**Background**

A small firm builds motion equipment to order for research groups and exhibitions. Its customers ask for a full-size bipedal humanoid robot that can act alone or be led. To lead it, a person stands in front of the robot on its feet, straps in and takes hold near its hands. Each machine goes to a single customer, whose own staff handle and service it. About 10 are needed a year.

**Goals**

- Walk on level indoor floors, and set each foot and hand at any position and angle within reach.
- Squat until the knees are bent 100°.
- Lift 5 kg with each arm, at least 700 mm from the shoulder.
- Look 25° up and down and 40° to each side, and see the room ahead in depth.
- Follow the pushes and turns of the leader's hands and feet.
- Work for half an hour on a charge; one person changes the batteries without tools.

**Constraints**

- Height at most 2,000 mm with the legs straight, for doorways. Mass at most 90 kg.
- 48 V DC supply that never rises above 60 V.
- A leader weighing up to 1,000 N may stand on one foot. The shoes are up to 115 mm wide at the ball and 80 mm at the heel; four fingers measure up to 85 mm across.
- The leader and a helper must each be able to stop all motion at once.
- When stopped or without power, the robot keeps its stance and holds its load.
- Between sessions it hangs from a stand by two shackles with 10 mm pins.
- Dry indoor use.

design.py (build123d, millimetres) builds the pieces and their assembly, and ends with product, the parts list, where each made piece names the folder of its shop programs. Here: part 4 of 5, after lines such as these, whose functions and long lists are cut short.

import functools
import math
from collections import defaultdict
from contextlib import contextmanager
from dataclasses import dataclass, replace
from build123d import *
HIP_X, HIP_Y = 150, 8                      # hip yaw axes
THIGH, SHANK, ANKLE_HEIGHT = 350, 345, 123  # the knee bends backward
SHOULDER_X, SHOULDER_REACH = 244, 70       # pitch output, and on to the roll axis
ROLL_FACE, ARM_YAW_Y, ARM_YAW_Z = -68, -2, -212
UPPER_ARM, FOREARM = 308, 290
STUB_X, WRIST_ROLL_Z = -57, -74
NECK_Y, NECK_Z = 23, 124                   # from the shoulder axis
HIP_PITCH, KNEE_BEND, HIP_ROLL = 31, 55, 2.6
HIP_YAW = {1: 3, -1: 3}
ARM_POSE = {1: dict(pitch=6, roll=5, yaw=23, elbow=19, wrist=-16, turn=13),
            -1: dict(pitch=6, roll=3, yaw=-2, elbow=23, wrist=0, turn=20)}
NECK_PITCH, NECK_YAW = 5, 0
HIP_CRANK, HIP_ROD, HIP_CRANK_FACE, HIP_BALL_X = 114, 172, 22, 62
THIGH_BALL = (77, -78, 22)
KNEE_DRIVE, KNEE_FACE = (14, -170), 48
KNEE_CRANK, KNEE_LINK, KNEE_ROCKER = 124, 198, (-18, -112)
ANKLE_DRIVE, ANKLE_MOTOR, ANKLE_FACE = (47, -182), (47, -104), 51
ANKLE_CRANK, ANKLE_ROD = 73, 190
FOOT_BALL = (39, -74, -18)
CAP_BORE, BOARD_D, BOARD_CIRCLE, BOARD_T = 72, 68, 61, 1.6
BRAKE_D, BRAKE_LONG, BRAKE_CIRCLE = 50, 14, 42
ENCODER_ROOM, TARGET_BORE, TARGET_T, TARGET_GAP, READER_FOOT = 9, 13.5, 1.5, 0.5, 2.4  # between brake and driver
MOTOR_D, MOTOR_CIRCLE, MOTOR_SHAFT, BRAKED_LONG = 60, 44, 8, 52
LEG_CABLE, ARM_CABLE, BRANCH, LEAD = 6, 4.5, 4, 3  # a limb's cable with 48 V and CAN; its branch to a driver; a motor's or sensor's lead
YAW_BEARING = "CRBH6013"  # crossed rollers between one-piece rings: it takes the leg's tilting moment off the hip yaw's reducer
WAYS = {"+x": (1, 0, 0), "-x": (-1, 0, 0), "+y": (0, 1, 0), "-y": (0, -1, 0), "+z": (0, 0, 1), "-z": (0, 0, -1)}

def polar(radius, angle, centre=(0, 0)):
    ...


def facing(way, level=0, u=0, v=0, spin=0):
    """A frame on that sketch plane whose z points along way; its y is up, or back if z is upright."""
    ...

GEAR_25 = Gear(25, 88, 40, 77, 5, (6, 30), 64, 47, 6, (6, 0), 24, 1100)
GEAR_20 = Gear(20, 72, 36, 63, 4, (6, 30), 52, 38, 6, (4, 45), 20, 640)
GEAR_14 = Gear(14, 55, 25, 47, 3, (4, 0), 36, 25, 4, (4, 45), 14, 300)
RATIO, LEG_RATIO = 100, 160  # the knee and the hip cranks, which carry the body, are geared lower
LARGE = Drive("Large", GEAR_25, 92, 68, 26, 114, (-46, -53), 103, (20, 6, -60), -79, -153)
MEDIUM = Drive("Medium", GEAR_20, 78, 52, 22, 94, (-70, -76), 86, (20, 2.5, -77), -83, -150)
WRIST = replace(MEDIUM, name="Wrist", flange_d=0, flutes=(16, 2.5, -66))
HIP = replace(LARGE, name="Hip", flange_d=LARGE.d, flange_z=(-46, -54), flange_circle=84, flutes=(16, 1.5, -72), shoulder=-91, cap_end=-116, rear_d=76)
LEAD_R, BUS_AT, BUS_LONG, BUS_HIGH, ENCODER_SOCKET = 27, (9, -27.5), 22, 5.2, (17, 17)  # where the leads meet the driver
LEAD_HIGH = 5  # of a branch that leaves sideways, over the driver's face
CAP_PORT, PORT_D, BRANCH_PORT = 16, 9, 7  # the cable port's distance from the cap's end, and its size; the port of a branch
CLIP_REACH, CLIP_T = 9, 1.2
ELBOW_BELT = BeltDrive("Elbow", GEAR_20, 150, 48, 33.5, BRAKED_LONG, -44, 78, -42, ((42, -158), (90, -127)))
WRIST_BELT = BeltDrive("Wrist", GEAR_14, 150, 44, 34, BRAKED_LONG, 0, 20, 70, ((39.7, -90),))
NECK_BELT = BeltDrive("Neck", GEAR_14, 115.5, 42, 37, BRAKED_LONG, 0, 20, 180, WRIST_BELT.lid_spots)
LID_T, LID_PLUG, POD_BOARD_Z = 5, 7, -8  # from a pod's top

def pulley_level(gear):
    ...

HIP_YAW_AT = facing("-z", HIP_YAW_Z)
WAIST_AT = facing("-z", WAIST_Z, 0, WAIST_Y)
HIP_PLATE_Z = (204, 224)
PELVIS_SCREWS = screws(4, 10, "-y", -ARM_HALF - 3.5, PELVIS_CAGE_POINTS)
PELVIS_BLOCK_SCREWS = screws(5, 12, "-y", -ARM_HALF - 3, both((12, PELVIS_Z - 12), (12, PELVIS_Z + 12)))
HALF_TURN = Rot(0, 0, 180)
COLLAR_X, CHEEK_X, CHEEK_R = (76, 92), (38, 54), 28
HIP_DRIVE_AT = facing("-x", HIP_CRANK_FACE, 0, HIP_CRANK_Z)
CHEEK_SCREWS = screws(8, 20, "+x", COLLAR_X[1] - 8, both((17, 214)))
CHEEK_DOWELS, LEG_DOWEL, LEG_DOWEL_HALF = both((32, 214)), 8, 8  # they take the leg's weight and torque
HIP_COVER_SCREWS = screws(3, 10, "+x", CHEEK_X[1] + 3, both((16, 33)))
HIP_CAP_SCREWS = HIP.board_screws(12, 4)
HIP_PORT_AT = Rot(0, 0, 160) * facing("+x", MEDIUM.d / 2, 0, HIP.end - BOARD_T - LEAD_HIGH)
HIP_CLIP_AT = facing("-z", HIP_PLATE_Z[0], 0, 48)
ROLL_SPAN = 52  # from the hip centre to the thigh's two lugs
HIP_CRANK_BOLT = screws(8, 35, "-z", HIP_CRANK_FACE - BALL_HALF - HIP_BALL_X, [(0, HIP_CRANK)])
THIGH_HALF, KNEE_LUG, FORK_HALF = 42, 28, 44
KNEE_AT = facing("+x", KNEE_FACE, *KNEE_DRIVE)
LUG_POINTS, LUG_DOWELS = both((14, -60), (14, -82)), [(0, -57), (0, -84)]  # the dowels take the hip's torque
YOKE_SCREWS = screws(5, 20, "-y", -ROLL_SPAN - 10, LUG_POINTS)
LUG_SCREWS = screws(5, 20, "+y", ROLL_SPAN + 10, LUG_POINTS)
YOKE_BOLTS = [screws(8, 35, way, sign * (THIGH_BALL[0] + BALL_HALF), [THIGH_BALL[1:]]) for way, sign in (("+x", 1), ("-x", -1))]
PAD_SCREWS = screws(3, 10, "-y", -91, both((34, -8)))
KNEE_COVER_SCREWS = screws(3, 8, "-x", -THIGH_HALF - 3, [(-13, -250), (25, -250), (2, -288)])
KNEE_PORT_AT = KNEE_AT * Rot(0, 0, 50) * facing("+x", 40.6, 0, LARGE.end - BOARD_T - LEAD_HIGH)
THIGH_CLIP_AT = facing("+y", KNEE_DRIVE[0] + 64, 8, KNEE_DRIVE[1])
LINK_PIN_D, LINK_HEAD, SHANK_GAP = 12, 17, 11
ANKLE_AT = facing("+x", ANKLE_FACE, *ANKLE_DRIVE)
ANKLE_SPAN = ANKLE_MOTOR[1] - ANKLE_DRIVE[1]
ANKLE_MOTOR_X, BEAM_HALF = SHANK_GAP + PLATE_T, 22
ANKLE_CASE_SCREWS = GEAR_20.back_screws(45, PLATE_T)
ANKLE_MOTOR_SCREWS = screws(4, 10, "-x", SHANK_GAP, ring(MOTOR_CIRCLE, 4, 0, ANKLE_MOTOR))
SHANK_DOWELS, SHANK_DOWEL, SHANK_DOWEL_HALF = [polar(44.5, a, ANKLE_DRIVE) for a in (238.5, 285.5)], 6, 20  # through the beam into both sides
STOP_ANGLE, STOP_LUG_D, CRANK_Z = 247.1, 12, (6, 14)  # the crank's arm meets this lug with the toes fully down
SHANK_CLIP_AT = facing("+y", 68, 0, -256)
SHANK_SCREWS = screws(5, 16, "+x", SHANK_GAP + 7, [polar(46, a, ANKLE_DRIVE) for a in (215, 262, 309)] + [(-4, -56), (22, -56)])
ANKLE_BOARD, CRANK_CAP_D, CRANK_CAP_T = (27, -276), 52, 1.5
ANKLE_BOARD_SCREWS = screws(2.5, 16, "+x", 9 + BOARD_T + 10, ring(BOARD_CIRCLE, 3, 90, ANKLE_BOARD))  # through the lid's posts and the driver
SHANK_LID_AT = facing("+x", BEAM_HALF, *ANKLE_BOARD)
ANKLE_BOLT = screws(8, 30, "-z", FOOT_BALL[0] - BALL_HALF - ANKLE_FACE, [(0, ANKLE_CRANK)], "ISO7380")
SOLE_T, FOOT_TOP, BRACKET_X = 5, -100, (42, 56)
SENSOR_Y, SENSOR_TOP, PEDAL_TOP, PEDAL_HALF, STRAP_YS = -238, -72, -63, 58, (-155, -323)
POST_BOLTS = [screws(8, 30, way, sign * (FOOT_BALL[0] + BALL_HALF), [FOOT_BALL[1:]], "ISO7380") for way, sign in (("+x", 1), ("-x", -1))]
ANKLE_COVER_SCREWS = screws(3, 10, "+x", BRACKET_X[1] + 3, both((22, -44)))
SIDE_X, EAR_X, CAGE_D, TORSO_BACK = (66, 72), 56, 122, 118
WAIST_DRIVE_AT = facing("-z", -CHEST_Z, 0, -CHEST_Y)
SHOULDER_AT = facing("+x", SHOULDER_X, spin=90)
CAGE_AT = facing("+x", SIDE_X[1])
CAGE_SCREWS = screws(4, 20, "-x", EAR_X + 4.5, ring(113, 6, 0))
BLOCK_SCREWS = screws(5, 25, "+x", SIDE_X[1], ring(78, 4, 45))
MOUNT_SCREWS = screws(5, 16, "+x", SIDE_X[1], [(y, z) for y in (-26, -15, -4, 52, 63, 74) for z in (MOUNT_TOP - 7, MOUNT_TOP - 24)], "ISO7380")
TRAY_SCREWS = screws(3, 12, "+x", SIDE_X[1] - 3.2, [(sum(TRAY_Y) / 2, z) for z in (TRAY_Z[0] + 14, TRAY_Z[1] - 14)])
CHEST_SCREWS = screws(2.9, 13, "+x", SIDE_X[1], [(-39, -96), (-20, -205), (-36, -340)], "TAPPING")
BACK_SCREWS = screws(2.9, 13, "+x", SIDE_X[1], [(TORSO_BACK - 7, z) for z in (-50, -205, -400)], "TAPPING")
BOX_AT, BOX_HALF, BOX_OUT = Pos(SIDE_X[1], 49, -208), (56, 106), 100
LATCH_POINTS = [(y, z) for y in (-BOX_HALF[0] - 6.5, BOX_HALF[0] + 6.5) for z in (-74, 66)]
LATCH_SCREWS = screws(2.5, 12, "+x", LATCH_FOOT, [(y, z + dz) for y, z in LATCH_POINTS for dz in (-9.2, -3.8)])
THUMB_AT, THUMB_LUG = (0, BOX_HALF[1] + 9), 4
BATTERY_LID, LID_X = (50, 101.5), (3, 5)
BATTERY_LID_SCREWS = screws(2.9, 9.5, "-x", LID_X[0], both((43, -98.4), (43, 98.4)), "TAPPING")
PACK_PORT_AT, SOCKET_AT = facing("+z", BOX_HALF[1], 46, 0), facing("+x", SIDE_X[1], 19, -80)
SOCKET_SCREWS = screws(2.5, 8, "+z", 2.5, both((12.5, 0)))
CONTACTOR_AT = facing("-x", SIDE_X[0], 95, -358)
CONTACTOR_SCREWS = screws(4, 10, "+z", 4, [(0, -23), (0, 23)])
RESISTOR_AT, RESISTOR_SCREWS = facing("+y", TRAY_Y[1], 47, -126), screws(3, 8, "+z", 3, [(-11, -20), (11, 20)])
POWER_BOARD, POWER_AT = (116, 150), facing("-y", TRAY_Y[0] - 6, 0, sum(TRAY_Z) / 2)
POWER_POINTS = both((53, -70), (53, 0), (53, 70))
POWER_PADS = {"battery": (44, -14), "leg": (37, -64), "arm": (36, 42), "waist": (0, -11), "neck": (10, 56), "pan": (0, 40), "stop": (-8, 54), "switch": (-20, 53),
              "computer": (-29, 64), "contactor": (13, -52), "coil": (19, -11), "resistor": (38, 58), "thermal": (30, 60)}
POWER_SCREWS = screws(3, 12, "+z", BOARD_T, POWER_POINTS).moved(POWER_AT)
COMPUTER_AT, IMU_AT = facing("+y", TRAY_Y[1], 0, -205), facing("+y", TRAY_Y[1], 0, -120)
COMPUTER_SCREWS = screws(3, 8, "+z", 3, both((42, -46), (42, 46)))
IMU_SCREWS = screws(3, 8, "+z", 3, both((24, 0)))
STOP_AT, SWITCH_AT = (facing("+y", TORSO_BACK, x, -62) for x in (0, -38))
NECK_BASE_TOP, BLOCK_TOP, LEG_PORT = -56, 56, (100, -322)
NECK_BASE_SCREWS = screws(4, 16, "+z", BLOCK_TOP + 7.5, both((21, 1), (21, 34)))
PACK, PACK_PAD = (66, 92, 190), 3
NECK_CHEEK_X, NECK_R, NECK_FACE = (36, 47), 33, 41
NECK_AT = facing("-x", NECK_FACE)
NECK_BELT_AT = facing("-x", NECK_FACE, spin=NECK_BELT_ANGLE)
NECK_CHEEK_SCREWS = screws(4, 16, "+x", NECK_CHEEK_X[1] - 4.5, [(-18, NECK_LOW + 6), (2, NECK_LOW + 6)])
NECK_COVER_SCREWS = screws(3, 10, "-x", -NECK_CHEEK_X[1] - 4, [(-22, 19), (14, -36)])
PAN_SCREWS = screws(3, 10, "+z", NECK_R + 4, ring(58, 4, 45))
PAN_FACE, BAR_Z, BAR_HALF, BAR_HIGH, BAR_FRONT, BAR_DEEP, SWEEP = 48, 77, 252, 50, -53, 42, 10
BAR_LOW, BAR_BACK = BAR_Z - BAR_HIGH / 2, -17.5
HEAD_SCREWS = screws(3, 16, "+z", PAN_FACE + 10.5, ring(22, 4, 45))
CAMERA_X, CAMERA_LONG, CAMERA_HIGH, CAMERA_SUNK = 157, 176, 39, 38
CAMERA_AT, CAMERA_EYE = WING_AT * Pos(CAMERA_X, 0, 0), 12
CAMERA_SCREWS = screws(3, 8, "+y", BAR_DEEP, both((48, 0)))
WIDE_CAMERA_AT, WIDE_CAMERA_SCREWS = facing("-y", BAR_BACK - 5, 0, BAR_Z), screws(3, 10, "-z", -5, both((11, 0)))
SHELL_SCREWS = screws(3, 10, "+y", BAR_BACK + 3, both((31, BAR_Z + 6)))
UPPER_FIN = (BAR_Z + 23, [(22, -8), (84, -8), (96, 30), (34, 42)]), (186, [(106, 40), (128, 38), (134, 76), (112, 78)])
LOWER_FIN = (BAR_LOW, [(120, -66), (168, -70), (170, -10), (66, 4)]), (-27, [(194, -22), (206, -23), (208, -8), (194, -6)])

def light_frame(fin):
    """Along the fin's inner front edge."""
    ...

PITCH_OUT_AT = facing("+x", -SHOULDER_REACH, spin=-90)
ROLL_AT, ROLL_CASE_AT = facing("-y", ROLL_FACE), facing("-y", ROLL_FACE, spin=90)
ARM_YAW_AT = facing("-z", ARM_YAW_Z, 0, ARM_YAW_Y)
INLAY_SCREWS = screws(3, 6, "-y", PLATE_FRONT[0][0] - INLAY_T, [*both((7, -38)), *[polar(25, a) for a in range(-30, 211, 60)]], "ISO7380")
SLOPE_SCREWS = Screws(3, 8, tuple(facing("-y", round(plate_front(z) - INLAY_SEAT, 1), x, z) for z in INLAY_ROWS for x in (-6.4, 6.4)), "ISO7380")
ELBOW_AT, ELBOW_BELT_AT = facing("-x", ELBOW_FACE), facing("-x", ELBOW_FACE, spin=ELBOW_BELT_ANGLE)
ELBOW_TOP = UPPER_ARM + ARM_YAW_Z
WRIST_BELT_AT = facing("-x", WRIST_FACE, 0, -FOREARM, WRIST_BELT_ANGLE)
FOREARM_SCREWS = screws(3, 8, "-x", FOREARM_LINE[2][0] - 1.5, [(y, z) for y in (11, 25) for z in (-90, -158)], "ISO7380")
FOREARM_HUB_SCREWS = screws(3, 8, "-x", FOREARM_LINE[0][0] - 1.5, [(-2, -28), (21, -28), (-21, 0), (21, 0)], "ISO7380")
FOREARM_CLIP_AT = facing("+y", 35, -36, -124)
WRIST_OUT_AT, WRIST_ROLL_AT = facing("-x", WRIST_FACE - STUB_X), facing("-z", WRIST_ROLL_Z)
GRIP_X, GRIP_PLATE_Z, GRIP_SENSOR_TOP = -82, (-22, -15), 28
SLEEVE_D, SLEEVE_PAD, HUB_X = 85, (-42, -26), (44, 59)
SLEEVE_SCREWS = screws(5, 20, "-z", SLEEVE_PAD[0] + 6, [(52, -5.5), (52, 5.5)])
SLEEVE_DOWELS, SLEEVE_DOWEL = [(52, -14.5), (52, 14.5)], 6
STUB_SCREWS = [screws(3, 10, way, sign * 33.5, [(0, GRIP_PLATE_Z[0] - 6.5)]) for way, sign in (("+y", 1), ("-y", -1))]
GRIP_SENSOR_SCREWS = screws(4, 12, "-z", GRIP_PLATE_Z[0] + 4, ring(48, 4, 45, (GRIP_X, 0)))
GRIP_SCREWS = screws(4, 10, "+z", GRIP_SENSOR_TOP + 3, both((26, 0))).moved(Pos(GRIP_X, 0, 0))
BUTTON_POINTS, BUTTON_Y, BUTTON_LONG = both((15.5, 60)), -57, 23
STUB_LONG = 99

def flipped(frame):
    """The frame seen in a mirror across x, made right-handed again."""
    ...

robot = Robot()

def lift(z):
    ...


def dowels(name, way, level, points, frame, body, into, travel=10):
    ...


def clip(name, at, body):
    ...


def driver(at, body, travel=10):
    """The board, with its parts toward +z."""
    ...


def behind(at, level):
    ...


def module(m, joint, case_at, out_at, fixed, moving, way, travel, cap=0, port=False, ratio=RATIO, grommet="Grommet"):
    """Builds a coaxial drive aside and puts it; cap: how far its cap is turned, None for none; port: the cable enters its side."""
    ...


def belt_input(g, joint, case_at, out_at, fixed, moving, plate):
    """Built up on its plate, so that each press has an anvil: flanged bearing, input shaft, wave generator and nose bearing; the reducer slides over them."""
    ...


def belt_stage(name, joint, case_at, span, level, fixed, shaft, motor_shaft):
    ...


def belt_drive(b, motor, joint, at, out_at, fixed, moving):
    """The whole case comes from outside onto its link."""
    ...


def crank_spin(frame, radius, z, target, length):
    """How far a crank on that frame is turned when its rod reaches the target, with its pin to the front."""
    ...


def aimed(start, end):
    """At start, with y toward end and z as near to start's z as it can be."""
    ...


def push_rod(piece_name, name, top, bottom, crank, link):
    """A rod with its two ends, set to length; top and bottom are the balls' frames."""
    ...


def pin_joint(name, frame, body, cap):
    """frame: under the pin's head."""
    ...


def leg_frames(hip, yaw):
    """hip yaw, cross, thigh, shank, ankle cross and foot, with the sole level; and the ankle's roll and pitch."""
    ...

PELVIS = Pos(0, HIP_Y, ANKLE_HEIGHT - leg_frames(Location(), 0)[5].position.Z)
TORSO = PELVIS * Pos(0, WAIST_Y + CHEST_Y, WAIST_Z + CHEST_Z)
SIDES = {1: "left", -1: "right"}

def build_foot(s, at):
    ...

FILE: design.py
def build_shank(s, at, ankle_at, foot_at, link_at, thigh_at, roll, pitch):
    shank, cross, foot, link = f"{s} shank", f"{s} ankle cross", f"{s} foot", f"{s} knee link"
    beam = robot.put("Shank beam", at, shank)
    dowels("Shank dowel", "+x", -SHANK_DOWEL_HALF, SHANK_DOWELS, at, shank, beam, 35)
    clip("Leg cable clip", at * SHANK_CLIP_AT, shank)
    motors, balls, stops = [], [], []
    for inner, hand in enumerate(("outer", "inner")):
        crank = f"{s} {hand} ankle crank"
        with robot.mirror(at, inner):
            target = foot_at * Pos(FOOT_BALL[0] * (-1) ** inner, *FOOT_BALL[1:]) * facing("+x")
            target = at * flipped(at.inverse() * target * Rot(0, 180, 0)) if inner else target
            drive_at = at * ANKLE_AT
            out_at = drive_at * Rot(0, 0, crank_spin(drive_at, ANKLE_CRANK, FOOT_BALL[0] - ANKLE_FACE, target, ANKLE_ROD))
            balls.append((out_at, target, crank))
            if inner:
                bridge = robot.put("Shank bridge", at, shank, "+x", 30)
                robot.put("Bridge strip", at, shank, "-y", 10, "glue", bridge)
                with robot.group("knee link", at, "+x", 40):
                    bar = robot.put("Knee link", link_at, link)
                    for y, z, way in ((0, LINK_HEAD - 10, "+z"), (0, -LINK_HEAD, "-z"), (KNEE_LINK, 0.4, "+z"), (KNEE_LINK, -10.4, "-z")):
                        robot.put("Link bush", link_at * Pos(0, y, z), link, way, 12, "press", bar)
            with robot.group("shank side", at, "+x", 30):
                side = robot.put("Shank side", at, shank)
                motor_at = at * facing("+x", ANKLE_MOTOR_X, *ANKLE_MOTOR)
                motors.append(robot.unit([("Braked motor", motor_at, shank), ("Braked motor shaft", motor_at, f"{crank} rotor")], "+z", 50))
                robot.screw(ANKLE_MOTOR_SCREWS, at, shank)
                with robot.group("bearing plate", drive_at, "-z", 50):
                    plate = robot.put("Ankle bearing plate", drive_at, shank)
                    shaft = belt_input(GEAR_20, crank, drive_at, out_at, shank, crank, plate)
                robot.screw(ANKLE_CASE_SCREWS, drive_at, shank)
                belt_stage("Ankle", crank, drive_at, ANKLE_SPAN, pulley_level(GEAR_20), shank, shaft, motors[-1][1])
            robot.screw(SHANK_SCREWS, at, shank, 45)
            arm = robot.put("Ankle crank", out_at, crank, "+z", 30)
            robot.screw(GEAR_20.out_screws(14), out_at, crank, 24)
            robot.put("Crank cap", out_at * lift(CRANK_Z[1] - CRANK_CAP_T), crank, "+z", 5, "glue", arm)  # by adhesive film
            stops.append([arm, side])
            robot.hinge(crank, shank, crank, drive_at)
            driver(at * facing("+x", 9, *ANKLE_BOARD), shank, 20)
            robot.put("Shank lid", at * SHANK_LID_AT, shank, "+z", 15)
            robot.screw(ANKLE_BOARD_SCREWS, at, shank, 22)
    robot.put("Shank strip", at, shank, "-y", 10, "glue", side)
    robot.join("glue", robot.put("Shank guard", at, shank, "+y", 30, "glue", bridge), beam)
    pin_joint("Link pin", at * facing("+x", FORK_HALF, *KNEE_ROCKER), shank, "Pin washer")
    with robot.group("ankle cross", ankle_at, "-z", 50):
        block_copy = robot.put("Ankle cross", ankle_at * Rot(0, 90, 0), cross)
        for way, level in (("+y", KNEE_LUG - 9), ("-y", 9 - KNEE_LUG)):
            robot.join("press", robot.bearing("6002", ankle_at * facing(way, level), shank, cross)[1], block_copy)
            robot.put("Shim", ankle_at * facing(way, level) * lift(9), shank, "+z", 5)
            if level > 0:
                robot.put("Bearing spacer", ankle_at * facing(way), shank, "-z", 50)
    pin_joint("Knee pin", at * facing("-y", -FORK_HALF, 0, -SHANK), shank, "Pin cap")
    for inner in (0, 1):
        with robot.mirror(foot_at, inner), robot.group("ankle bracket", foot_at, "+x", 15):
            bracket = robot.put("Ankle bracket", foot_at, foot)
            rings = robot.bearing("6002", foot_at * facing("+x", BRACKET_X[0]), cross, foot, "-z")
            robot.join("press", rings[0], block_copy)
            robot.join("press", rings[1], bracket)
    build_foot(s, foot_at)
    for inner, (out_at, target, crank) in enumerate(balls):
        with robot.mirror(at, inner):
            push_rod("Ankle rod", crank.replace("crank", "rod"), out_at * Pos(0, ANKLE_CRANK, FOOT_BALL[0] - ANKLE_FACE), target, crank, foot)
            robot.order[-1].update({"from": robot.way(at, "-y"), "travel": 12})
            robot.screw(ANKLE_BOLT, out_at, crank)
        with robot.mirror(foot_at, inner):
            robot.screw(POST_BOLTS[0], foot_at, foot)
            robot.put("Ankle cover", foot_at, foot, "+x", 10)
            robot.screw(ANKLE_COVER_SCREWS, foot_at, foot, 36)
    robot.hinge(f"{s} ankle roll", shank, cross, ankle_at, "+y", (-20, 20), roll)
    robot.hinge(f"{s} ankle pitch", cross, foot, ankle_at, "+x", (-20, 45), pitch)
    robot.stops.append({"joint": f"{s} ankle pitch", "at": robot.joints[-1]["range"][1], "between": stops[0]})
    robot.rate(f"{s} ankle pitch", motors[0], 74, 125, 210, True, f"{s} ankle roll")
    robot.rate(f"{s} ankle roll", motors[1], 57, 96, 270, True, f"{s} ankle pitch")


def build_leg(sign):
    s, base = SIDES[sign], PELVIS * Pos(HIP_X, 0, 0)
    hip_at, cross_at, at, shank_at, ankle_at, foot_at, roll, pitch = leg_frames(base, HIP_YAW[sign])
    hip, cross, thigh, shank, crank, link = (f"{s} {part}" for part in ("hip", "hip cross", "thigh", "shank", "knee crank", "knee link"))
    with robot.group(f"{s} hip", base, "+x", 60):
        cage = robot.put("Hip cage", base, "pelvis")
        by = module(LARGE, f"{s} hip yaw", base * HIP_YAW_AT, hip_at * HIP_YAW_AT, "pelvis", hip, "-z", 60, port=True, grommet="Wide grommet")
        robot.screw(LARGE.flange_screws, base * HIP_YAW_AT, "pelvis")
        with robot.group("hip plate", hip_at, "-z", 50):
            plate = robot.put("Hip plate", hip_at, hip)
            rings = robot.bearing(YAW_BEARING, base * lift(HIP_PLATE_Z[1] + 2), hip, "pelvis", "+z", 45)
            for turn in (Location(), HALF_TURN):
                dowels("Leg dowel", "+x", COLLAR_X[0] - LEG_DOWEL_HALF, CHEEK_DOWELS, hip_at * turn, hip, plate)
            clip("Leg cable clip", hip_at * HIP_CLIP_AT, hip)
        robot.screw(GEAR_25.out_screws(25), hip_at * HIP_YAW_AT, hip, 75)
        robot.join("glue", rings[0], plate)
        robot.join("glue", rings[1], cage)
        robot.hinge(f"{s} hip yaw", "pelvis", hip, base * HIP_YAW_AT, "-z", (-15, 30), HIP_YAW[sign])
        robot.rate(f"{s} hip yaw", by, 87, 157, 180, True)

        knee_at, rocker = at * KNEE_AT, shank_at * Pos(0, *KNEE_ROCKER)
        crank_at = knee_at * Rot(0, 0, crank_spin(knee_at, KNEE_CRANK, -KNEE_FACE, rocker, KNEE_LINK))
        elbow = crank_at * Pos(0, KNEE_CRANK, -KNEE_FACE)
        motors, cranks = [], []
        for inner, hand in enumerate(("outer", "inner")):
            lever = f"{s} {hand} hip crank"
            if inner:
                with robot.group(f"{s} leg", hip_at, "-x", 20):
                    frame = robot.put("Thigh", at, thigh)
                    knee = module(LARGE, crank, knee_at, crank_at, thigh, crank, "-z", 100, None, ratio=LEG_RATIO)
                    robot.screw(LARGE.flange_screws, knee_at, thigh, 50)
                    cover = robot.put("Knee cover", at, thigh, "-x", 15)
                    robot.put("Small grommet", at * KNEE_PORT_AT, thigh, "+z", 6, "press", cover)
                    robot.screw(KNEE_COVER_SCREWS, at, thigh, 30)
                    clip("Leg cable clip", at * THIGH_CLIP_AT, thigh)
                    for way, sign_y in (("+y", 1), ("-y", -1)):
                        dowels("Leg dowel", way, sign_y * (ROLL_SPAN - LEG_DOWEL_HALF), LUG_DOWELS, at, thigh, frame)
                    robot.put("Thigh strip", at, thigh, "-y", 10, "glue", frame)
                    robot.put("Thigh inlay", at * Pos(THIGH_HALF + 1, 0, 0), thigh, "+x", 10, "glue", frame)
                    for way, level in (("+x", KNEE_LUG - 9), ("-x", 9 - KNEE_LUG)):
                        robot.join("press", robot.bearing("6002", at * facing(way, level, 0, -THIGH), shank, thigh)[1], frame)
                        if level > 0:
                            robot.put("Bearing spacer", at * facing(way, 0, 0, -THIGH), shank, "-z", 65)
                    with robot.group("thigh lug", at, "+y", 20):
                        lug = robot.put("Thigh lug", at, thigh)
                        rear = robot.bearing("6004", at * facing("+y", ROLL_SPAN), cross, thigh, "-z")
                    robot.screw(LUG_SCREWS, at, thigh, 28)
                    with robot.group("hip cross", at, "-y", 20):
                        barrel = robot.put("Hip cross", cross_at * Rot(0, 90, 0), cross)
                        shaft = robot.put("Hip roll shaft", cross_at * facing("-y"), cross, "+z", 100, "press", barrel)
                    with robot.group("thigh yoke", at, "-y", 20):
                        yoke = robot.put("Thigh yoke", at, thigh)
                        front = robot.bearing("6004", at * facing("-y", -ROLL_SPAN), cross, thigh, "-z")
                    robot.screw(YOKE_SCREWS, at, thigh, 35)
                    for pressed in ((rear[0], shaft), (front[0], shaft), (rear[1], lug), (front[1], yoke)):
                        robot.join("press", *pressed)
                    robot.put("Thigh pad", at, thigh, "-y", 10)
                    robot.screw(PAD_SCREWS, at, thigh, 25)
                    with robot.group(f"{s} shank", shank_at, "-z", 60):
                        build_shank(s, shank_at, ankle_at, foot_at, aimed(elbow, rocker), at, roll, pitch)
                    pin_joint("Knee pin", shank_at * facing("-x", -FORK_HALF), shank, "Pin cap")
                    robot.put("Knee crank", crank_at, crank, "+z", 40)
                    robot.screw(GEAR_25.out_screws(16), crank_at, crank, 24)
                    pin_joint("Crank pin", elbow * lift(-LINK_HEAD - 0.5) * Rot(0, 180, 0), crank, "Pin washer")
            with robot.mirror(hip_at, inner):
                target = at * Pos(THIGH_BALL[0] * (-1) ** inner, *THIGH_BALL[1:]) * facing("+x" if inner else "-x")
                target = hip_at * flipped(hip_at.inverse() * target) if inner else target
                drive_at = hip_at * HIP_DRIVE_AT
                out_at = drive_at * Rot(0, 0, crank_spin(drive_at, HIP_CRANK, HIP_CRANK_FACE - HIP_BALL_X, target, HIP_ROD))
                with robot.group("hip cheek", hip_at, "+x", 80):
                    cheek = robot.put("Hip cheek", hip_at, hip)
                    rings = robot.bearing("6004", hip_at * facing("+x", CHEEK_X[0]), cross, hip, "-z")
                    motors.append(module(HIP, lever, drive_at, out_at, hip, lever, "+z", 65, None, ratio=LEG_RATIO))
                    robot.screw(HIP.flange_screws, drive_at, hip, 50)
                    cap = robot.put("Hip cap", drive_at, hip, "-z", 25)
                    robot.screw(HIP_CAP_SCREWS, drive_at, hip, 25)
                    robot.put("Small grommet", drive_at * HIP_PORT_AT, hip, "+z", 6, "press", cap)
                    robot.put("Hip cap plate", drive_at, hip, "-z", 20, "glue", cap)
                    robot.put("Hip crank", out_at, lever, "+z", 10)
                    robot.screw(GEAR_25.out_screws(16), out_at, lever, 24)
                robot.screw(CHEEK_SCREWS, hip_at, hip, 32)
                robot.hinge(lever, hip, lever, drive_at)
                cranks.append((lever, out_at, target, cheek, rings))
        for inner, (lever, out_at, target, cheek, rings) in enumerate(cranks):
            robot.join("press", rings[0], barrel)
            robot.join("press", rings[1], cheek)
            with robot.mirror(hip_at, inner):
                push_rod("Hip rod", lever.replace("crank", "rod"), out_at * Pos(0, HIP_CRANK, HIP_CRANK_FACE - HIP_BALL_X), target, lever, thigh)
                robot.screw(HIP_CRANK_BOLT, out_at, lever)
                robot.put("Hip cover", hip_at, hip, "+x", 50)
                robot.screw(HIP_COVER_SCREWS, hip_at, hip, 70)
            robot.screw(YOKE_BOLTS[inner], at, thigh)
    robot.hinge(f"{s} hip pitch", hip, cross, hip_at, "+x", (-25, 108), HIP_PITCH)
    robot.hinge(f"{s} hip roll", cross, thigh, cross_at, "-y", (-20, 30), HIP_ROLL)
    robot.hinge(f"{s} knee", thigh, shank, shank_at, "-x", (-2, 112), KNEE_BEND)
    robot.hinge(crank, thigh, crank, knee_at)
    robot.hinge(link, crank, link, elbow)
    robot.loops.append({"between": [link, shank], "at": robot.point(rocker), "axis": robot.axis(shank_at, "+x")})
    robot.rate(f"{s} hip pitch", motors[0], 200, 325, 150, True, f"{s} hip roll")
    robot.rate(f"{s} hip roll", motors[1], 185, 300, 160, True, f"{s} hip pitch")
    robot.rate(f"{s} knee", knee, 120, 195, 130, True)


def arm_frames(sign):
    pose = ARM_POSE[sign]
    shoulder = TORSO * Pos(SHOULDER_X + SHOULDER_REACH, 0, 0) * Rot(-pose["pitch"], 0, 0)
    upper = shoulder * Rot(0, -pose["roll"], 0)
    elbow = upper * Pos(0, ARM_YAW_Y, -UPPER_ARM) * Rot(0, 0, pose["yaw"])
    forearm = elbow * Rot(-pose["elbow"], 0, 0)
    wrist = forearm * Pos(STUB_X, 0, -FOREARM) * Rot(-pose["wrist"], 0, 0)
    return shoulder, upper, elbow, forearm, wrist, wrist * lift(WRIST_ROLL_Z) * Rot(0, 0, pose["turn"])


def build_arm(sign):
    s, pose = SIDES[sign], ARM_POSE[sign]
    shoulder_at, upper_at, elbow_at, forearm_at, wrist_at, hand_at = arm_frames(sign)
    shoulder, upper, elbow, forearm, wrist, hand = (f"{s} {part}" for part in ("shoulder", "upper arm", "elbow bracket", "forearm", "wrist", "stub"))
    by = module(LARGE, f"{s} shoulder pitch", TORSO * SHOULDER_AT, shoulder_at * PITCH_OUT_AT, "torso", shoulder, "+z", 110, 180)
    robot.screw(LARGE.front_screws, TORSO * SHOULDER_AT, "torso")
    robot.hinge(f"{s} shoulder pitch", "torso", shoulder, TORSO * SHOULDER_AT, "-z", (-45, 150), pose["pitch"])
    robot.rate(f"{s} shoulder pitch", by, 87, 120, 180, True)
    robot.put("Shoulder bracket", shoulder_at, shoulder, "+x", 10)
    robot.screw(GEAR_25.out_screws(14), shoulder_at * PITCH_OUT_AT, shoulder, 44)
    by = module(LARGE, f"{s} shoulder roll", shoulder_at * ROLL_CASE_AT, upper_at * ROLL_AT, shoulder, upper, "+z", 150, 90)
    robot.screw(LARGE.front_screws, shoulder_at * ROLL_CASE_AT, shoulder)
    robot.hinge(f"{s} shoulder roll", shoulder, upper, shoulder_at * ROLL_AT, "+z", (-10, 100), pose["roll"])
    robot.rate(f"{s} shoulder roll", by, 87, 120, 180, True)
    yaw_out = elbow_at * facing("-z", ELBOW_TOP)
    with robot.group(f"{s} arm", upper_at, "-y", 20):
        robot.put("Shoulder plate", upper_at, upper)
        by = module(MEDIUM, f"{s} arm yaw", upper_at * ARM_YAW_AT, yaw_out, upper, elbow, "-z", 80, cap=180, port=True)
        robot.screw(MEDIUM.flange_screws, upper_at * ARM_YAW_AT, upper)
        robot.hinge(f"{s} arm yaw", upper, elbow, upper_at * ARM_YAW_AT, "-z", (-60, 60), pose["yaw"])
        robot.rate(f"{s} arm yaw", by, 38, 82, 210, True)
        robot.put("Elbow bracket", elbow_at, elbow, "-z", 10)
        robot.screw(GEAR_20.out_screws(25), yaw_out, elbow, 27)
        by = belt_drive(ELBOW_BELT, "Braked motor", f"{s} elbow", elbow_at * ELBOW_BELT_AT, forearm_at * ELBOW_AT, elbow, forearm)
        robot.hinge(f"{s} elbow", elbow, forearm, elbow_at * ELBOW_AT, "+z", (0, 120), pose["elbow"])
        robot.rate(f"{s} elbow", by, 47, 82, 165, True)
        robot.put("Forearm", forearm_at, forearm, "-x", 20)
        robot.screw(GEAR_20.out_screws(25), forearm_at * ELBOW_AT, forearm, 33)
        clip("Arm cable clip", forearm_at * FOREARM_CLIP_AT, forearm)
        by = belt_drive(WRIST_BELT, "Wrist motor", f"{s} wrist pitch", forearm_at * WRIST_BELT_AT, wrist_at * WRIST_OUT_AT, forearm, wrist)
        robot.hinge(f"{s} wrist pitch", forearm, wrist, wrist_at * WRIST_OUT_AT, "+z", (-60, 60), pose["wrist"])
        robot.rate(f"{s} wrist pitch", by, 14, 28, 165, True)
        robot.put("Forearm inlay", forearm_at, forearm, "-x", 10)
        for fixing in (FOREARM_SCREWS, FOREARM_HUB_SCREWS):
            robot.screw(fixing, forearm_at, forearm)
        with robot.group("wrist hub", wrist_at, "-x", 20):
            hub = robot.put("Wrist hub", wrist_at, wrist)
            dowels("Wrist dowel", "-z", SLEEVE_PAD[1] + 8, SLEEVE_DOWELS, wrist_at, wrist, hub)
        robot.screw(GEAR_14.out_screws(25), wrist_at * WRIST_OUT_AT, wrist, 33)
        hand_out = hand_at * facing("-z", spin=90)
        with robot.group("wrist", wrist_at, "-z", 12):
            robot.put("Wrist sleeve", wrist_at, wrist)
            by = module(WRIST, f"{s} wrist roll", wrist_at * WRIST_ROLL_AT, hand_out, wrist, hand, "-z", 75, port=True)
            robot.screw(WRIST.case_screws, wrist_at * WRIST_ROLL_AT, wrist)
        robot.screw(SLEEVE_SCREWS, wrist_at, wrist, 28)
        robot.hinge(f"{s} wrist roll", wrist, hand, wrist_at * WRIST_ROLL_AT, "-z", (-90, 90), pose["turn"])
        robot.rate(f"{s} wrist roll", by, 38, 82, 210, True)
        with robot.group("grip", hand_at, "-z", 10):
            robot.put("Grip plate", hand_at, hand)
            robot.put("Grip sensor", hand_at, hand, "+z", 10)
            robot.screw(GRIP_SENSOR_SCREWS, hand_at, hand, 18)
            robot.put("Grip", hand_at, hand, "+z", 10)
            robot.screw(GRIP_SCREWS, hand_at, hand, 16)
            for name, (u, v) in zip(("Red button", "Yellow button"), BUTTON_POINTS):
                button_at = hand_at * facing("-y", BUTTON_Y, GRIP_X + u, v)
                robot.put(name, button_at, hand, "+z", 26)
                robot.put("Main switch nut", button_at * lift(-6), hand, "-z", 28)
        robot.screw(GEAR_20.out_screws(25), hand_out, hand, 45)
        robot.put("Stub", hand_at, hand, "-z", 20)
        for fixing in STUB_SCREWS:
            robot.screw(fixing, hand_at, hand, 15)
    robot.screw(GEAR_25.out_screws(16), upper_at * ROLL_AT, upper, 24)
    robot.put("Shoulder inlay", upper_at, upper, "-y", 10)
    robot.screw(INLAY_SCREWS, upper_at, upper)
    robot.screw(SLOPE_SCREWS, upper_at, upper)
    robot.tools.append({"on": robot.bodies[hand][-3], "at": robot.point(hand_at, 0, 0, -STUB_LONG), "payload_kg": 5})


NECK = TORSO * Pos(0, NECK_Y, NECK_Z)
NECK_BLOCK = NECK * Rot(NECK_PITCH, 0, 0)
HEAD = NECK_BLOCK * Rot(0, 0, NECK_YAW)


def build_neck():
    with robot.group("neck", NECK, "+x", 20):
        robot.put("Neck drive cheek", NECK, "torso")
        by = belt_drive(NECK_BELT, "Wrist motor", "neck pitch", NECK * NECK_BELT_AT, NECK_BLOCK * NECK_AT, "torso", "neck")
        block_copy = robot.put("Neck block", NECK_BLOCK, "neck", "-x", 15)
        robot.screw(GEAR_14.out_screws(25), NECK_BLOCK * NECK_AT, "neck", 95)
    robot.screw(NECK_CHEEK_SCREWS, NECK, "torso", 22)
    with robot.group("idle cheek", NECK, "-x", 12):
        cheek = robot.put("Neck idle cheek", NECK, "torso")
        rings = robot.bearing("6808", NECK * facing("-x", -NECK_CHEEK_X[0]), "neck", "torso", "-z")
    robot.join("press", rings[0], block_copy)
    robot.join("press", rings[1], cheek)
    robot.screw(NECK_CHEEK_SCREWS.moved(Pos(0, -16, 0) * HALF_TURN), NECK, "torso", 22)
    robot.hinge("neck pitch", "torso", "neck", NECK, "+x", (-30, 30), NECK_PITCH)
    robot.rate("neck pitch", by, 10, 14, 165, True)


def build_head():
    robot.put("Neck side cover", NECK, "torso", "-x", 10)
    robot.screw(NECK_COVER_SCREWS, NECK, "torso", 50)
    by = robot.unit([("Pan actuator", NECK_BLOCK, "neck"), ("Pan output", HEAD, "head")], "+z", 55)
    robot.screw(PAN_SCREWS, NECK_BLOCK, "neck")
    robot.hinge("neck yaw", "neck", "head", NECK_BLOCK * lift(PAN_FACE), "+z", (-45, 45), NECK_YAW)
    robot.rate("neck yaw", by, 3, 9, 240, True)
    robot.put("Neck post", HEAD, "head", "+z", 10)
    with robot.group("sensor bar", HEAD, "+z", 10):
        robot.put("Head bar", HEAD, "head")
        for right in (0, 1):
            with robot.mirror(HEAD, right):
                wing_at = HEAD * CAMERA_AT
                robot.unit([("Depth camera", wing_at, "head"), ("Camera window", wing_at, "head"), ("Camera ring", wing_at * facing("-y", -3, CAMERA_EYE * robot.hand, 0), "head")], "-y", 40)
                robot.screw(CAMERA_SCREWS, wing_at, "head")
        lens_at = HEAD * WIDE_CAMERA_AT
        robot.unit([("Wide camera", lens_at, "head"), ("Wide camera lens", lens_at * lift(33), "head")], "+z", 40)
        robot.screw(WIDE_CAMERA_SCREWS, lens_at, "head")
    robot.screw(HEAD_SCREWS, HEAD, "head", 30)
    shell = robot.put("Head shell", HEAD, "head", "+y", 50)
    robot.screw(SHELL_SCREWS, HEAD, "head", 75)
    for right in (0, 1):
        for name, fin, way in (("Upper fin", UPPER_FIN, "+z"), ("Lower fin", LOWER_FIN, "-z")):
            with robot.mirror(HEAD, right):
                copy = robot.put(name, HEAD, "head", way, 3, "glue", shell)
                accent = robot.copy("Fin accent", HEAD * light_frame(fin), "head")
                robot.step([accent], HEAD, fin_normal(fin), 8)
                robot.join("glue", accent, copy)


def fin_normal(fin):
    (z0, root), (z1, tip) = fin
    normal = (Vector(root[1]) - Vector(root[0])).cross(Vector(*tip[0], z1) - Vector(*root[0], z0)).normalized()
    return tuple(normal if normal.Y < 0 else -normal)

def build_torso():
    with robot.group("waist", PELVIS, "+z", 10):
        robot.put("Waist mount", TORSO, "torso")
        by = module(LARGE, "waist", TORSO * WAIST_DRIVE_AT, PELVIS * WAIST_AT, "torso", "pelvis", "-z", 60)
        robot.screw(LARGE.flange_screws, TORSO * WAIST_DRIVE_AT, "torso")
    robot.screw(GEAR_25.out_screws(35), PELVIS * WAIST_AT, "pelvis", 90)
    robot.hinge("waist", "pelvis", "torso", PELVIS * WAIST_AT, "-z", (-30, 30))
    robot.rate("waist", by, 87, 120, 180, True)
    sockets = []
    for right in (0, 1):
        if right:
            with robot.group("shoulder block", TORSO, "-x", 20):
                robot.put("Shoulder block", TORSO, "torso")
                robot.put("Neck base", NECK, "torso", "+z", 10)
                robot.screw(NECK_BASE_SCREWS, TORSO, "torso", 22)
                build_neck()
            robot.screw(BLOCK_SCREWS, TORSO, "torso")
            with robot.group("electronics", TORSO, "-x", 20):
                robot.put("Tray", TORSO, "torso")
                robot.step([robot.copy("Board spacer", TORSO * POWER_AT * Pos(*p, -6), "torso") for p in POWER_POINTS], TORSO * POWER_AT, "+z", 10)
                robot.put("Power board", TORSO * POWER_AT, "torso", "+z", 10)
                robot.screw(POWER_SCREWS, TORSO, "torso")
                for name, at, fixing in (("Computer", COMPUTER_AT, COMPUTER_SCREWS), ("Inertial unit", IMU_AT, IMU_SCREWS), ("Brake resistor", RESISTOR_AT, RESISTOR_SCREWS)):
                    unit = robot.put(name, TORSO * at, "torso", "+z", 10)
                    robot.screw(fixing, TORSO * at, "torso")
                robot.put("Thermal switch", TORSO * RESISTOR_AT * lift(16), "torso", "+z", 10, "glue", unit)  # on the resistor, the last of them
            robot.screw(TRAY_SCREWS, TORSO, "torso", 16)
        with robot.mirror(TORSO, right):
            with robot.group("torso side", TORSO, "+x", 20):
                plate = robot.put("Torso side", TORSO, "torso")
                robot.put("Long grommet", TORSO * facing("+x", SIDE_X[1], *LEG_PORT), "torso", "+z", 9, "press", plate)
                robot.put("Shoulder ear", TORSO, "torso", "-x", 10)
                robot.put("Shoulder cage", TORSO * CAGE_AT, "torso", "+z", 10)
                robot.screw(CAGE_SCREWS, TORSO, "torso", 26)
                robot.put("Contactor", TORSO * CONTACTOR_AT, "torso", "+z", 10)
                robot.screw(CONTACTOR_SCREWS, TORSO * CONTACTOR_AT, "torso", 60)
                sockets.append(robot.put("Battery socket", TORSO * SOCKET_AT, "torso", "+z", 16))
                robot.screw(SOCKET_SCREWS, TORSO * SOCKET_AT, "torso")
            robot.screw(MOUNT_SCREWS, TORSO, "torso")
            if right:
                robot.screw(BLOCK_SCREWS, TORSO, "torso")
                robot.screw(TRAY_SCREWS, TORSO, "torso", 16)
    robot.put("Chest cover", TORSO, "torso", "-y", 40)
    with robot.group("back cover", TORSO, "+y", 70):
        robot.put("Back cover", TORSO, "torso")
        robot.put("Stop button", TORSO * STOP_AT, "torso", "+z", 40)
        robot.put("Stop button nut", TORSO * STOP_AT * lift(-8), "torso", "-z", 30)
        robot.put("Main switch", TORSO * SWITCH_AT, "torso", "+z", 30)
        robot.put("Main switch nut", TORSO * SWITCH_AT * lift(-6), "torso", "-z", 24)
    for right in (0, 1):
        with robot.mirror(TORSO, right):
            robot.screw(CHEST_SCREWS, TORSO, "torso")
            robot.screw(BACK_SCREWS, TORSO, "torso")
            box_at = TORSO * BOX_AT
            robot.step([robot.copy("Battery latch", box_at * facing("+x", 0, *p), "torso") for p in LATCH_POINTS], TORSO, "+x", 10)
            robot.screw(LATCH_SCREWS, box_at, "torso")
            with robot.group("battery", TORSO, "+z", 10):
                case = robot.put("Battery box", box_at, "torso")
                robot.put("Wide grommet", box_at * PACK_PORT_AT, "torso", "+z", 6, "press", case)
                pack = robot.put("Battery pack", box_at * Pos(LID_X[1] + PACK_PAD, 0, 0), "torso", "-x", 80)
                robot.put("Battery pad", box_at * Pos(LID_X[1] + PACK_PAD / 2, 0, 0), "torso", "-x", 10, "glue", pack)
                robot.put("Battery lid", box_at, "torso", "-x", 10)
                robot.screw(BATTERY_LID_SCREWS, box_at, "torso")
            robot.put("Thumb screw", box_at * facing("+x", THUMB_LUG, *THUMB_AT), "torso", "+z", 12)
            robot.put("Battery plug", TORSO * SOCKET_AT, "torso", "+z", 8, "press", sockets[right])


def build():
    robot.put("Pelvis block", PELVIS, "pelvis")
    build_torso()
    for sign in SIDES:
        with robot.mirror(on=sign < 0):
            build_leg(sign)
    for turn in (Location(), HALF_TURN):
        robot.put("Pelvis plate", PELVIS * turn, "pelvis", "-y", 10)
        for fixing in (PELVIS_SCREWS, PELVIS_BLOCK_SCREWS):
            robot.screw(fixing, PELVIS * turn, "pelvis", 16)
    build_head()
    for sign in SIDES:
        with robot.mirror(on=sign < 0):
            build_arm(sign)
    lay_cables()


def copies(name):
    shape = robot.shapes[name]()
    return [Part(shape.wrapped.Moved(place.wrapped)) for place in robot.places[name]]


# ================================================================ cables
def run(body, frame, *points):
    """Points (place, direction) on one body."""
    return [(body, frame, *p) for p in points]


def backward(points):
    return [(body, frame, at, tuple(-v for v in WAYS.get(way, way))) for body, frame, at, way in reversed(points)]


def module_leads(m, at, body):
    """Motor, brake and encoders to the driver."""
    h, (u, v) = robot.hand, ENCODER_SOCKET
    robot.cable(2.5, *run(body, at, (((LEAD_R - 3.5) * h, 0, m.stator_z), "-z"), ((LEAD_R * h, 0, m.brake_z - 4), "-z"), ((LEAD_R * h, 0, m.end), "-z")))
    robot.cable(1.5, *run(body, at, ((-BRAKE_D / 2 * h, 0, m.brake_z - 4), (-h, 0, -1)), ((-LEAD_R * h, 0, m.brake_back), "-z"), ((-LEAD_R * h, 0, m.end), "-z")))
    robot.cable(1.2, *run(body, at, ((-8 * h, 21, m.brake_back - READER_FOOT - BOARD_T), (-h, 0, -0.6)), ((-u * h, v, m.end), (-h, -0.5, -0.6))))


def pod_lead(b, at, body):
    """Half a turn round the motor, so that the lid can be lifted with its driver."""
    h, r, top = robot.hand, MOTOR_D / 2 + 2.6, b.back + b.motor_long
    spot = lambda angle, radius, z, rise: ((h * polar(radius, angle)[0], polar(radius, angle)[1], z - b.pod_top), (h * polar(1, angle + 90)[0], polar(1, angle + 90)[1], rise))
    robot.cable(LEAD, *run(body, at * b.board_at, spot(170, MOTOR_D / 2, top - 24, 0), spot(215, r, top - 20, 0.25), spot(270, r, top - 11, 0.3), spot(325, r, top - 1, 0.5),
                           ((LEAD_R * h, 0, POD_BOARD_Z - BOARD_T), "+z")))


def from_plug(body, board_at):
    """Out of a driver's bus plug."""
    return run(body, board_at, ((BUS_AT[0] * robot.hand, BUS_AT[1] + BUS_LONG, BOARD_T + BUS_HIGH / 2), "+y"))


def through(body, port_at):
    """Outward through a port."""
    return run(body, port_at, ((0, 0, -4), "+z"), ((0, 0, 2), "+z"))


def in_clip(body, at, cable, way):
    return run(body, at, *[((CLIP_REACH, 5 * k * WAYS[way][1], cable / 2 + CLIP_T), way) for k in (-1, 1)])


def into_drum(m, body, at, turned_body, turned_at, cable, port=None):
    """A limb's cable, in at the cap's end or at its port, turned so far, and out through the hollow shaft; its branch to the driver is laid with it."""
    board, z, h, beside = behind(at, m.end), m.cap_end + CAP_PORT, robot.hand, (cable + BRANCH) / 2
    if port is None:
        entry = run(body, at, ((0, 0, m.cap_end - 2), "+z"), ((0, 0, m.cap_end + 4), "+z"))
        splice = [((BUS_AT[0] * h, 8, 18), "+z"), ((beside * h, 0, 44), "+z")]
    else:
        y = polar(1, 90 + port)[1]
        entry = run(body, at, ((0, y * (m.d / 2 + 3), z), (0, -y, 0)), ((0, y * 20, z), (0, -y, 0)), ((0, 0, z + 20), "+z"))
        splice = [((BUS_AT[0] * h, 12, 22), "+z")] * (y < 0) + [((beside * h, 30 if y > 0 else -18, m.end - z), (0, y, 0))]
    robot.cable(BRANCH, *from_plug(body, board), *run(body, board, *splice))
    return entry + run(body, at, ((0, 0, m.end), "+z")) + run(turned_body, turned_at, ((0, 0, -3), "+z"))


def out_of_pod(b, body, at):
    return from_plug(body, behind(at * b.board_at, POD_BOARD_Z)) + through(body, at * b.port_at)


def power_pad(name):
    """From the power board's face."""
    x, y = POWER_PADS[name]
    return run("torso", TORSO * POWER_AT, ((x, y, BOARD_T), "+z"))


def leg_cables(sign):
    s, base = SIDES[sign], PELVIS * Pos(HIP_X, 0, 0)
    hip_at, _, at, shank_at, _, foot_at, _, _ = leg_frames(base, HIP_YAW[sign])
    hip, thigh, shank, foot = (f"{s} {part}" for part in ("hip", "thigh", "shank", "foot"))
    (y, z), (board_y, board_z), under = LEG_PORT, ANKLE_BOARD, HIP_PLATE_Z[0] - LEG_CABLE / 2 - CLIP_T
    robot.cable(LEG_CABLE, *power_pad("leg"), *run("torso", TORSO, ((46, 29, -260), (0.4, 0, -1)), ((52, 52, -281), (0, 1, -0.2)), ((42, 90, -298), (0, 0.6, -1)), ((SIDE_X[0] - 1, y, z), "+x"), ((SIDE_X[1] + 6, y, z), "+x")),
                *run("pelvis", PELVIS, ((140, 150, 410), (1, 0.2, 0)), ((166, 110, 403), (-0.2, -1, 0))), *into_drum(LARGE, "pelvis", base * HIP_YAW_AT, hip, hip_at * HIP_YAW_AT, LEG_CABLE, 0),
                *run(hip, hip_at, ((0, -3, under + 20), "-z"), ((-5, 18, under), (-0.3, 1, 0))), *in_clip(hip, hip_at * HIP_CLIP_AT, LEG_CABLE, "+y"),
                *run(hip, hip_at, ((-8, 220, 100), (0, 0.35, -1))), *in_clip(thigh, at * THIGH_CLIP_AT, LEG_CABLE, "-y"),
                *run(thigh, at, ((-4, 110, -345), (0, -0.25, -1))), *run(shank, shank_at, ((-9, 110, -95), "-z"), ((-9, 95, -212), "-z")), *in_clip(shank, shank_at * SHANK_CLIP_AT, LEG_CABLE, "-y"),
                *run(shank, shank_at, ((-9, 72.2, board_z), "-z")))
    for inner, side in enumerate((1, -1)):
        with robot.mirror(hip_at, inner):
            drive_at, x = hip_at * HIP_DRIVE_AT, -side * CLIP_REACH
            robot.cable(BRANCH, *from_plug(hip, behind(drive_at, HIP.end)), *through(hip, drive_at * HIP_PORT_AT),
                        *run(hip, hip_at, ((108, 60, 181), "-x"), ((x + 26, 58, under - 7), "-x"), ((x + 3, 30, under - 4), "-y")))
        with robot.mirror(shank_at, inner):
            x, lane = 9 + BOARD_T + LEAD_HIGH, board_z + 9
            robot.cable(BRANCH, *from_plug(shank, shank_at * facing("+x", 9, *ANKLE_BOARD)),
                        *run(shank, shank_at, ((x, 58, lane), "+y"), ((x, 70, lane), "+y"), ((x, 96, lane + 28), "+z"), ((5 - side * CLIP_REACH, 95, -190), "+z")))
            robot.cable(LEAD, *run(shank, shank_at, ((56, ANKLE_MOTOR[0] + MOTOR_D / 2, ANKLE_MOTOR[1]), "+y"), ((52, 95, ANKLE_MOTOR[1] - 18), "-z"),
                                   ((26, 95, -236), (-0.2, 0, -1)), ((4, 76, board_z - 7), (-0.3, -1, 0)), ((7.5, board_y + 24, board_z - 7), "-y")))
    robot.cable(BRANCH, *from_plug(thigh, behind(at * KNEE_AT, LARGE.end)), *through(thigh, at * KNEE_PORT_AT), *run(thigh, at, ((-38, 72, -116), (1, 0.4, 0)), ((-6, 82.2, -160), "-z")))
    robot.cable(LEAD, *run(shank, shank_at, ((-9, 72.2, board_z), "-z"), ((6, 84, board_z - 40), "-z")),
                *run(foot, foot_at, ((22, 96, -50), "-z"), ((34, 50, FOOT_TOP + 2), "-y"), ((34, -110, FOOT_TOP + 2), "-y"), ((0, SENSOR_Y + 42, FOOT_TOP + 10), "-y")))


def arm_cables(sign):
    s = SIDES[sign]
    shoulder_at, upper_at, elbow_at, forearm_at, wrist_at, hand_at = arm_frames(sign)
    shoulder, upper, elbow, forearm, wrist, hand = (f"{s} {part}" for part in ("shoulder", "upper arm", "elbow bracket", "forearm", "wrist", "stub"))
    low, sensor = GRIP_PLATE_Z
    robot.cable(ARM_CABLE, *power_pad("arm"), *run("torso", TORSO, ((30, 10, -104), (-0.3, -0.2, 1)), ((18, 0, -60), "+z"), ((18, 0, -22), "+z"), ((40, 0, 0), "+x")),
                *into_drum(LARGE, "torso", TORSO * SHOULDER_AT, shoulder, shoulder_at * PITCH_OUT_AT, ARM_CABLE),
                *run(shoulder, shoulder_at, ((-66, 0, 0), "+x"), ((-52, 14, 0), "+y"), ((-52, 87, 0), "+y"), ((-26, 108, 0), "+x")),
                *into_drum(LARGE, shoulder, shoulder_at * ROLL_CASE_AT, upper, upper_at * ROLL_AT, ARM_CABLE),
                *run(upper, upper_at, ((0, -79, -14), "-z"), ((0, -79, -56), "-z"), ((0, -57, -78), "+y")),
                *into_drum(MEDIUM, upper, upper_at * ARM_YAW_AT, elbow, elbow_at * facing("-z", ELBOW_TOP), ARM_CABLE, 180),
                *run(elbow, elbow_at, ((0, 0, 78), "-z"), ((-15, 0, 63), "-x"), ((-34, 19, 63), (-0.2, 1, 0)), ((-52, 96, -10), (0, 0.1, -1))),
                *in_clip(forearm, forearm_at * FOREARM_CLIP_AT, ARM_CABLE, "-y"), *run(forearm, forearm_at, ((-54, 118, -200), (0, 0.2, -1))),
                *into_drum(WRIST, wrist, wrist_at * WRIST_ROLL_AT, hand, hand_at * facing("-z", spin=90), ARM_CABLE, 0),
                *run(hand, hand_at, ((0, 0, low + 15), "-z"), ((-14, 0, low + 2.5), "-x"), ((-40, 0, low + 2.5), "-x"), ((GRIP_X + 22, 0, low - 7), "-x"), ((GRIP_X + 8, 0, sensor), "+z")))
    robot.cable(BRANCH, *out_of_pod(ELBOW_BELT, elbow, elbow_at * ELBOW_BELT_AT), *run(elbow, elbow_at, ((-34, 19, 67.3), (0.2, -1, 0))))
    robot.cable(BRANCH, *out_of_pod(WRIST_BELT, forearm, forearm_at * WRIST_BELT_AT), *run(forearm, forearm_at, ((-34, 64, -92), (-0.6, -1, 0)), ((-45, 42.7, -117), "-z")))
    for u, v in BUTTON_POINTS:
        for wire in (-0.6, 0.6):
            top, x, y = GRIP_X + u + wire, GRIP_X + math.copysign(1.2, u) + wire, BUTTON_Y + BUTTON_LONG
            robot.cable(1.1, *run(hand, hand_at, ((top, y, v), "+y"), ((top, y + 3.5, v - 4), "-z"), ((top, y + 3.5, v - 13), "-z"), ((top, -42, GRIP_SENSOR_TOP + 4), "-z"),
                                  ((x, -39, low + 2), "-z"), ((x, -22, low - 10), "+y"), ((x, -3, sensor), "+z")))


def supply_cables():
    """A pack's lead, its socket's, and those of the contactor on that side."""
    x, top = POWER_PADS["contactor"][0], CONTACTOR_AT.position.Z
    robot.cable(LEG_CABLE, *run("torso", TORSO * BOX_AT * PACK_PORT_AT, ((0, 0, PACK[2] / 2 - BOX_HALF[1]), "+z"), ((0, 0, 1.5), "+z")), *run("torso", TORSO * SOCKET_AT, ((0, 0, 20), "-z")))
    robot.cable(LEG_CABLE, *run("torso", TORSO * SOCKET_AT, ((0, 0, -13), "-z")), *run("torso", TORSO, ((40, 19, -100), "-z"), ((44, 19, -160), "-z")), *backward(power_pad("battery")))
    robot.cable(LEG_CABLE, *power_pad("contactor"), *run("torso", TORSO, ((x, 31, -247), "-z"), ((x, 50, -266), "+y"), ((x, 75, -266), "+y"), ((x, 95, -286), "-z"), ((x, 95, top + 13), "-z")))
    robot.cable(LEAD, *power_pad("coil"), *run("torso", TORSO, ((24, 24, -215), "-z"), ((24, 24, -240), "-z"), ((26, 50, -264), "+y"), ((28, 75, -264), "+y"), ((30, 95, -286), "-z"), ((30, 95, top + 19), "-z")))


def head_cables():
    robot.cable(BRANCH, *power_pad("neck"), *run("torso", TORSO, ((10, 32, -100), "+z"), ((14, 54, -79), (0, 1, 0.1)), ((21, 81, -50), (0, 0.1, 1)), ((9, 83, -4), "+z")), *backward(out_of_pod(NECK_BELT, "torso", NECK * NECK_BELT_AT)))
    robot.cable(LEAD, *power_pad("pan"), *run("torso", TORSO, ((-6, 22, -96), "+z"), ((0, 19.6, 20), "+z"), ((0, 19.6, 66), "+z")), *run("neck", NECK_BLOCK, ((0, 8, -14), "+z")))
    for x, y in ((-1.8, -1), (1.8, -1), (0, 2.1)):
        side = (x > 0) - (x < 0)
        with robot.mirror(HEAD, side < 0):
            end = run("head", HEAD, ((14, 0, BAR_Z - 2), "+x")) + run("head", HEAD * CAMERA_AT, ((-48, BAR_DEEP + 22, 0), "+x"), ((-20, CAMERA_SUNK, 0), "-y")) if side else run("head", HEAD, ((0, y, BAR_Z - 12), "+z"), ((0, -10, BAR_Z), "-y"), ((0, BAR_BACK - 5, BAR_Z), "-y"))
            tail = [(body, Location(), robot.point(frame, *at), tuple(robot.way(frame, way))) for body, frame, at, way in end]
        robot.cable(LEAD, *run("torso", TORSO, ((-32 + 2 * x, 90 + 2 * y, -155), "+z"), ((-32 + 2 * x, 90 + 2 * y, -118), "+z"), ((-24 + 2 * x, 60, -86 + 2 * y), (0.3, -1, 0.2)), ((x, 14.5 + y, -30), "+z"), ((x, 14.5 + y, 66), "+z")),
                    *run("neck", NECK_BLOCK, ((x, y, -15), "+z")), *run("head", HEAD, ((x, y, BAR_LOW + 10), "+z")), *tail)


def torso_cables():
    robot.cable(LEG_CABLE, *power_pad("computer"), *run("torso", TORSO, ((-27, 32, -94), "+z"), ((-24, 52, -77), "+y"), ((-18, 93, -112), "-z"), ((-18, 93, -155), "-z")))
    robot.cable(LEAD, *run("torso", TORSO, ((0, 74, -137), "-z"), ((0, 74, -155), "-z")))
    robot.cable(ARM_CABLE, *power_pad("stop"), *run("torso", TORSO, ((-10, 32, -100), "+z"), ((-6, 54, -78), (0, 1, 0.2))), *run("torso", TORSO * STOP_AT, ((0, 0, -34), "+z")))
    robot.cable(LEAD, *power_pad("switch"), *run("torso", TORSO, ((-30, 26, -104), "+z"), ((-40, 54, -80), (-0.1, 1, 0.3))), *run("torso", TORSO * SWITCH_AT, ((0, 0, -24), "+z")))
    robot.cable(LEAD, *power_pad("resistor"), *run("torso", TORSO, ((38, 36, -103), "+z"), ((40, 58, -87), "+y")), *run("torso", TORSO * RESISTOR_AT, ((0, 25, 9), "-y")))
    robot.cable(2, *power_pad("thermal"), *run("torso", TORSO, ((31, 36, -101), "+z"), ((33, 58, -87), "+y")), *run("torso", TORSO * RESISTOR_AT, ((0, 31, 20), "-y"), ((0, 10, 18), "-y")))
    robot.cable(LEG_CABLE, *run("torso", TORSO * CONTACTOR_AT, ((0, -9, 56), "+z"), ((0, -9, 2 * SIDE_X[0] - 56), "+z")))
    board = behind(TORSO * WAIST_DRIVE_AT, LARGE.end)
    robot.cable(ARM_CABLE, *power_pad("waist"), *run("torso", TORSO, ((0, 24, -214), "-z")), *backward(through("torso", TORSO * WAIST_DRIVE_AT * facing("-z", LARGE.cap_end))),
                *run("torso", board, ((BUS_AT[0], 9, 19), "-z")), *backward(from_plug("torso", board)))


def lay_cables():
    for sign in SIDES:
        with robot.mirror(on=sign < 0):
            leg_cables(sign)
            arm_cables(sign)
            supply_cables()
    head_cables()
    torso_cables()


SHOW = [
    {"move": {"left shoulder roll": 22, "right shoulder roll": 22, "left elbow": 45, "right elbow": 45, "neck yaw": 35}, "seconds": 1},
    {"move": {"waist": 25, "neck pitch": 15, "left shoulder pitch": 45, "right shoulder pitch": 45, "left arm yaw": -25, "right arm yaw": 20,
              "left wrist pitch": 35, "right wrist pitch": 25, "left wrist roll": -60, "right wrist roll": -60}, "seconds": 1.2},
    {"move": {"waist": 0, "neck yaw": 0, "neck pitch": 0, "left hip pitch": 22, "left knee": 40, "left ankle pitch": 11, "left hip yaw": 12, "left hip roll": 7, "left ankle roll": -7}, "seconds": 1.2},
    {"move": {"left hip pitch": 0, "left knee": 0, "left ankle pitch": 0, "left hip yaw": 0, "left hip roll": 0, "left ankle roll": 0}, "seconds": 0.8},
    {"move": {"right hip pitch": 22, "right knee": 40, "right ankle pitch": 11, "right hip yaw": 12, "right hip roll": 7, "right ankle roll": -7, "left shoulder pitch": 95, "neck yaw": -30}, "seconds": 1.2},
    {"move": {"right hip pitch": 0, "right knee": 0, "right ankle pitch": 0, "right hip yaw": 0, "right hip roll": 0, "right ankle roll": 0, "left shoulder pitch": 45, "neck yaw": 0}, "seconds": 0.8},
]


if __name__ == "__main__":
    build()
    assembly = Compound(children=[
        *copies("Pelvis block"),  # Pelvis block
        *copies("Waist mount"),  # Waist mount
        *copies("Large housing"),  # Large housing
        *copies("Bearing 6802 inner"),  # Bearing 6802 inner
        *copies("Bearing 6802 outer"),  # Bearing 6802 outer
        *copies("Bore snap ring"),  # Bore snap ring
        *copies("Shaft snap ring"),  # Shaft snap ring
        *copies("Large stator"),  # Large stator
        *copies("Large rotor shaft"),  # Large rotor shaft
        *copies("Large rotor"),  # Large rotor
        *copies("Reducer 25 i100 case"),  # Reducer 25 i100 case
        *copies("Reducer 25 i100 output"),  # Reducer 25 i100 output
        *copies("Wave generator 25 i100"),  # Wave generator 25 i100
        *copies("Large cable tube"),  # Large cable tube
        *copies("Dowel"),  # Dowel
        *copies("ISO4762 M5x40"),  # ISO4762 M5x40
        *copies("Brake body"),  # Brake body
        *copies("Brake hub"),  # Brake hub
        *copies("ISO4762 M3x8"),  # ISO4762 M3x8
        *copies("Motor encoder ring"),  # Motor encoder ring
        *copies("Encoder reader"),  # Encoder reader
        *copies("ISO4762 M2.5x8"),  # ISO4762 M2.5x8
        *copies("Output encoder ring"),  # Output encoder ring
        *copies("Driver board"),  # Driver board
        *copies("Bus connector"),  # Bus connector
        *copies("Large cap"),  # Large cap
        *copies("ISO4026 M3x4"),  # ISO4026 M3x4
        *copies("Grommet"),  # Grommet
        *copies("ISO4762 M4x16"),  # ISO4762 M4x16
        *copies("ISO4762 M6x35"),  # ISO4762 M6x35
        *copies("Torso side left"),  # Torso side left
        *copies("Long grommet"),  # Long grommet
        *copies("Shoulder ear left"),  # Shoulder ear left
        *copies("Shoulder cage"),  # Shoulder cage
        *copies("ISO4762 M4x20"),  # ISO4762 M4x20
        *copies("Contactor"),  # Contactor
        *copies("ISO4762 M4x10"),  # ISO4762 M4x10
        *copies("Battery socket"),  # Battery socket
        *copies("ISO7380 M5x16"),  # ISO7380 M5x16
        *copies("Shoulder block"),  # Shoulder block
        *copies("Neck base"),  # Neck base
        *copies("Neck drive cheek"),  # Neck drive cheek
        *copies("Neck motor plate"),  # Neck motor plate
        *copies("Bearing F6702 inner"),  # Bearing F6702 inner
        *copies("Bearing F6702 outer"),  # Bearing F6702 outer
        *copies("Neck shell"),  # Neck shell
        *copies("Small grommet"),  # Small grommet
        *copies("Pod lid"),  # Pod lid
        *copies("TAPPING 2.9x8"),  # TAPPING 2.9x8
        *copies("TAPPING 2.9x9.5"),  # TAPPING 2.9x9.5
        *copies("Reducer 14 i100 case"),  # Reducer 14 i100 case
        *copies("Reducer 14 i100 output"),  # Reducer 14 i100 output
        *copies("Bearing 6700 inner"),  # Bearing 6700 inner
        *copies("Bearing 6700 outer"),  # Bearing 6700 outer
        *copies("Wave generator 14 i100"),  # Wave generator 14 i100
        *copies("Wrist input shaft"),  # Wrist input shaft
        *copies("ISO4762 M3x35"),  # ISO4762 M3x35
        *copies("Joint pulley"),  # Joint pulley
        *copies("Motor pulley"),  # Motor pulley
        *copies("Neck belt"),  # Neck belt
        *copies("Neck belt cover"),  # Neck belt cover
        *copies("TAPPING 2.9x16"),  # TAPPING 2.9x16
        *copies("Neck block"),  # Neck block
        *copies("ISO4762 M4x25"),  # ISO4762 M4x25
        *copies("Neck idle cheek"),  # Neck idle cheek
        *copies("Bearing 6808 inner"),  # Bearing 6808 inner
        *copies("Bearing 6808 outer"),  # Bearing 6808 outer
        *copies("ISO4762 M5x25"),  # ISO4762 M5x25
        *copies("Tray"),  # Tray
        *copies("Board spacer"),  # Board spacer
        *copies("Power board"),  # Power board
        *copies("ISO4762 M3x12"),  # ISO4762 M3x12
        *copies("Computer"),  # Computer
        *copies("Inertial unit"),  # Inertial unit
        *copies("Brake resistor"),  # Brake resistor
        *copies("Thermal switch"),  # Thermal switch
        *copies("Torso side right"),  # Torso side right
        *copies("Shoulder ear right"),  # Shoulder ear right
        *copies("Chest cover"),  # Chest cover
        *copies("Back cover"),  # Back cover
        *copies("Stop button"),  # Stop button
        *copies("Stop button nut"),  # Stop button nut
        *copies("Main switch"),  # Main switch
        *copies("Main switch nut"),  # Main switch nut
        *copies("TAPPING 2.9x13"),  # TAPPING 2.9x13
        *copies("Battery latch"),  # Battery latch
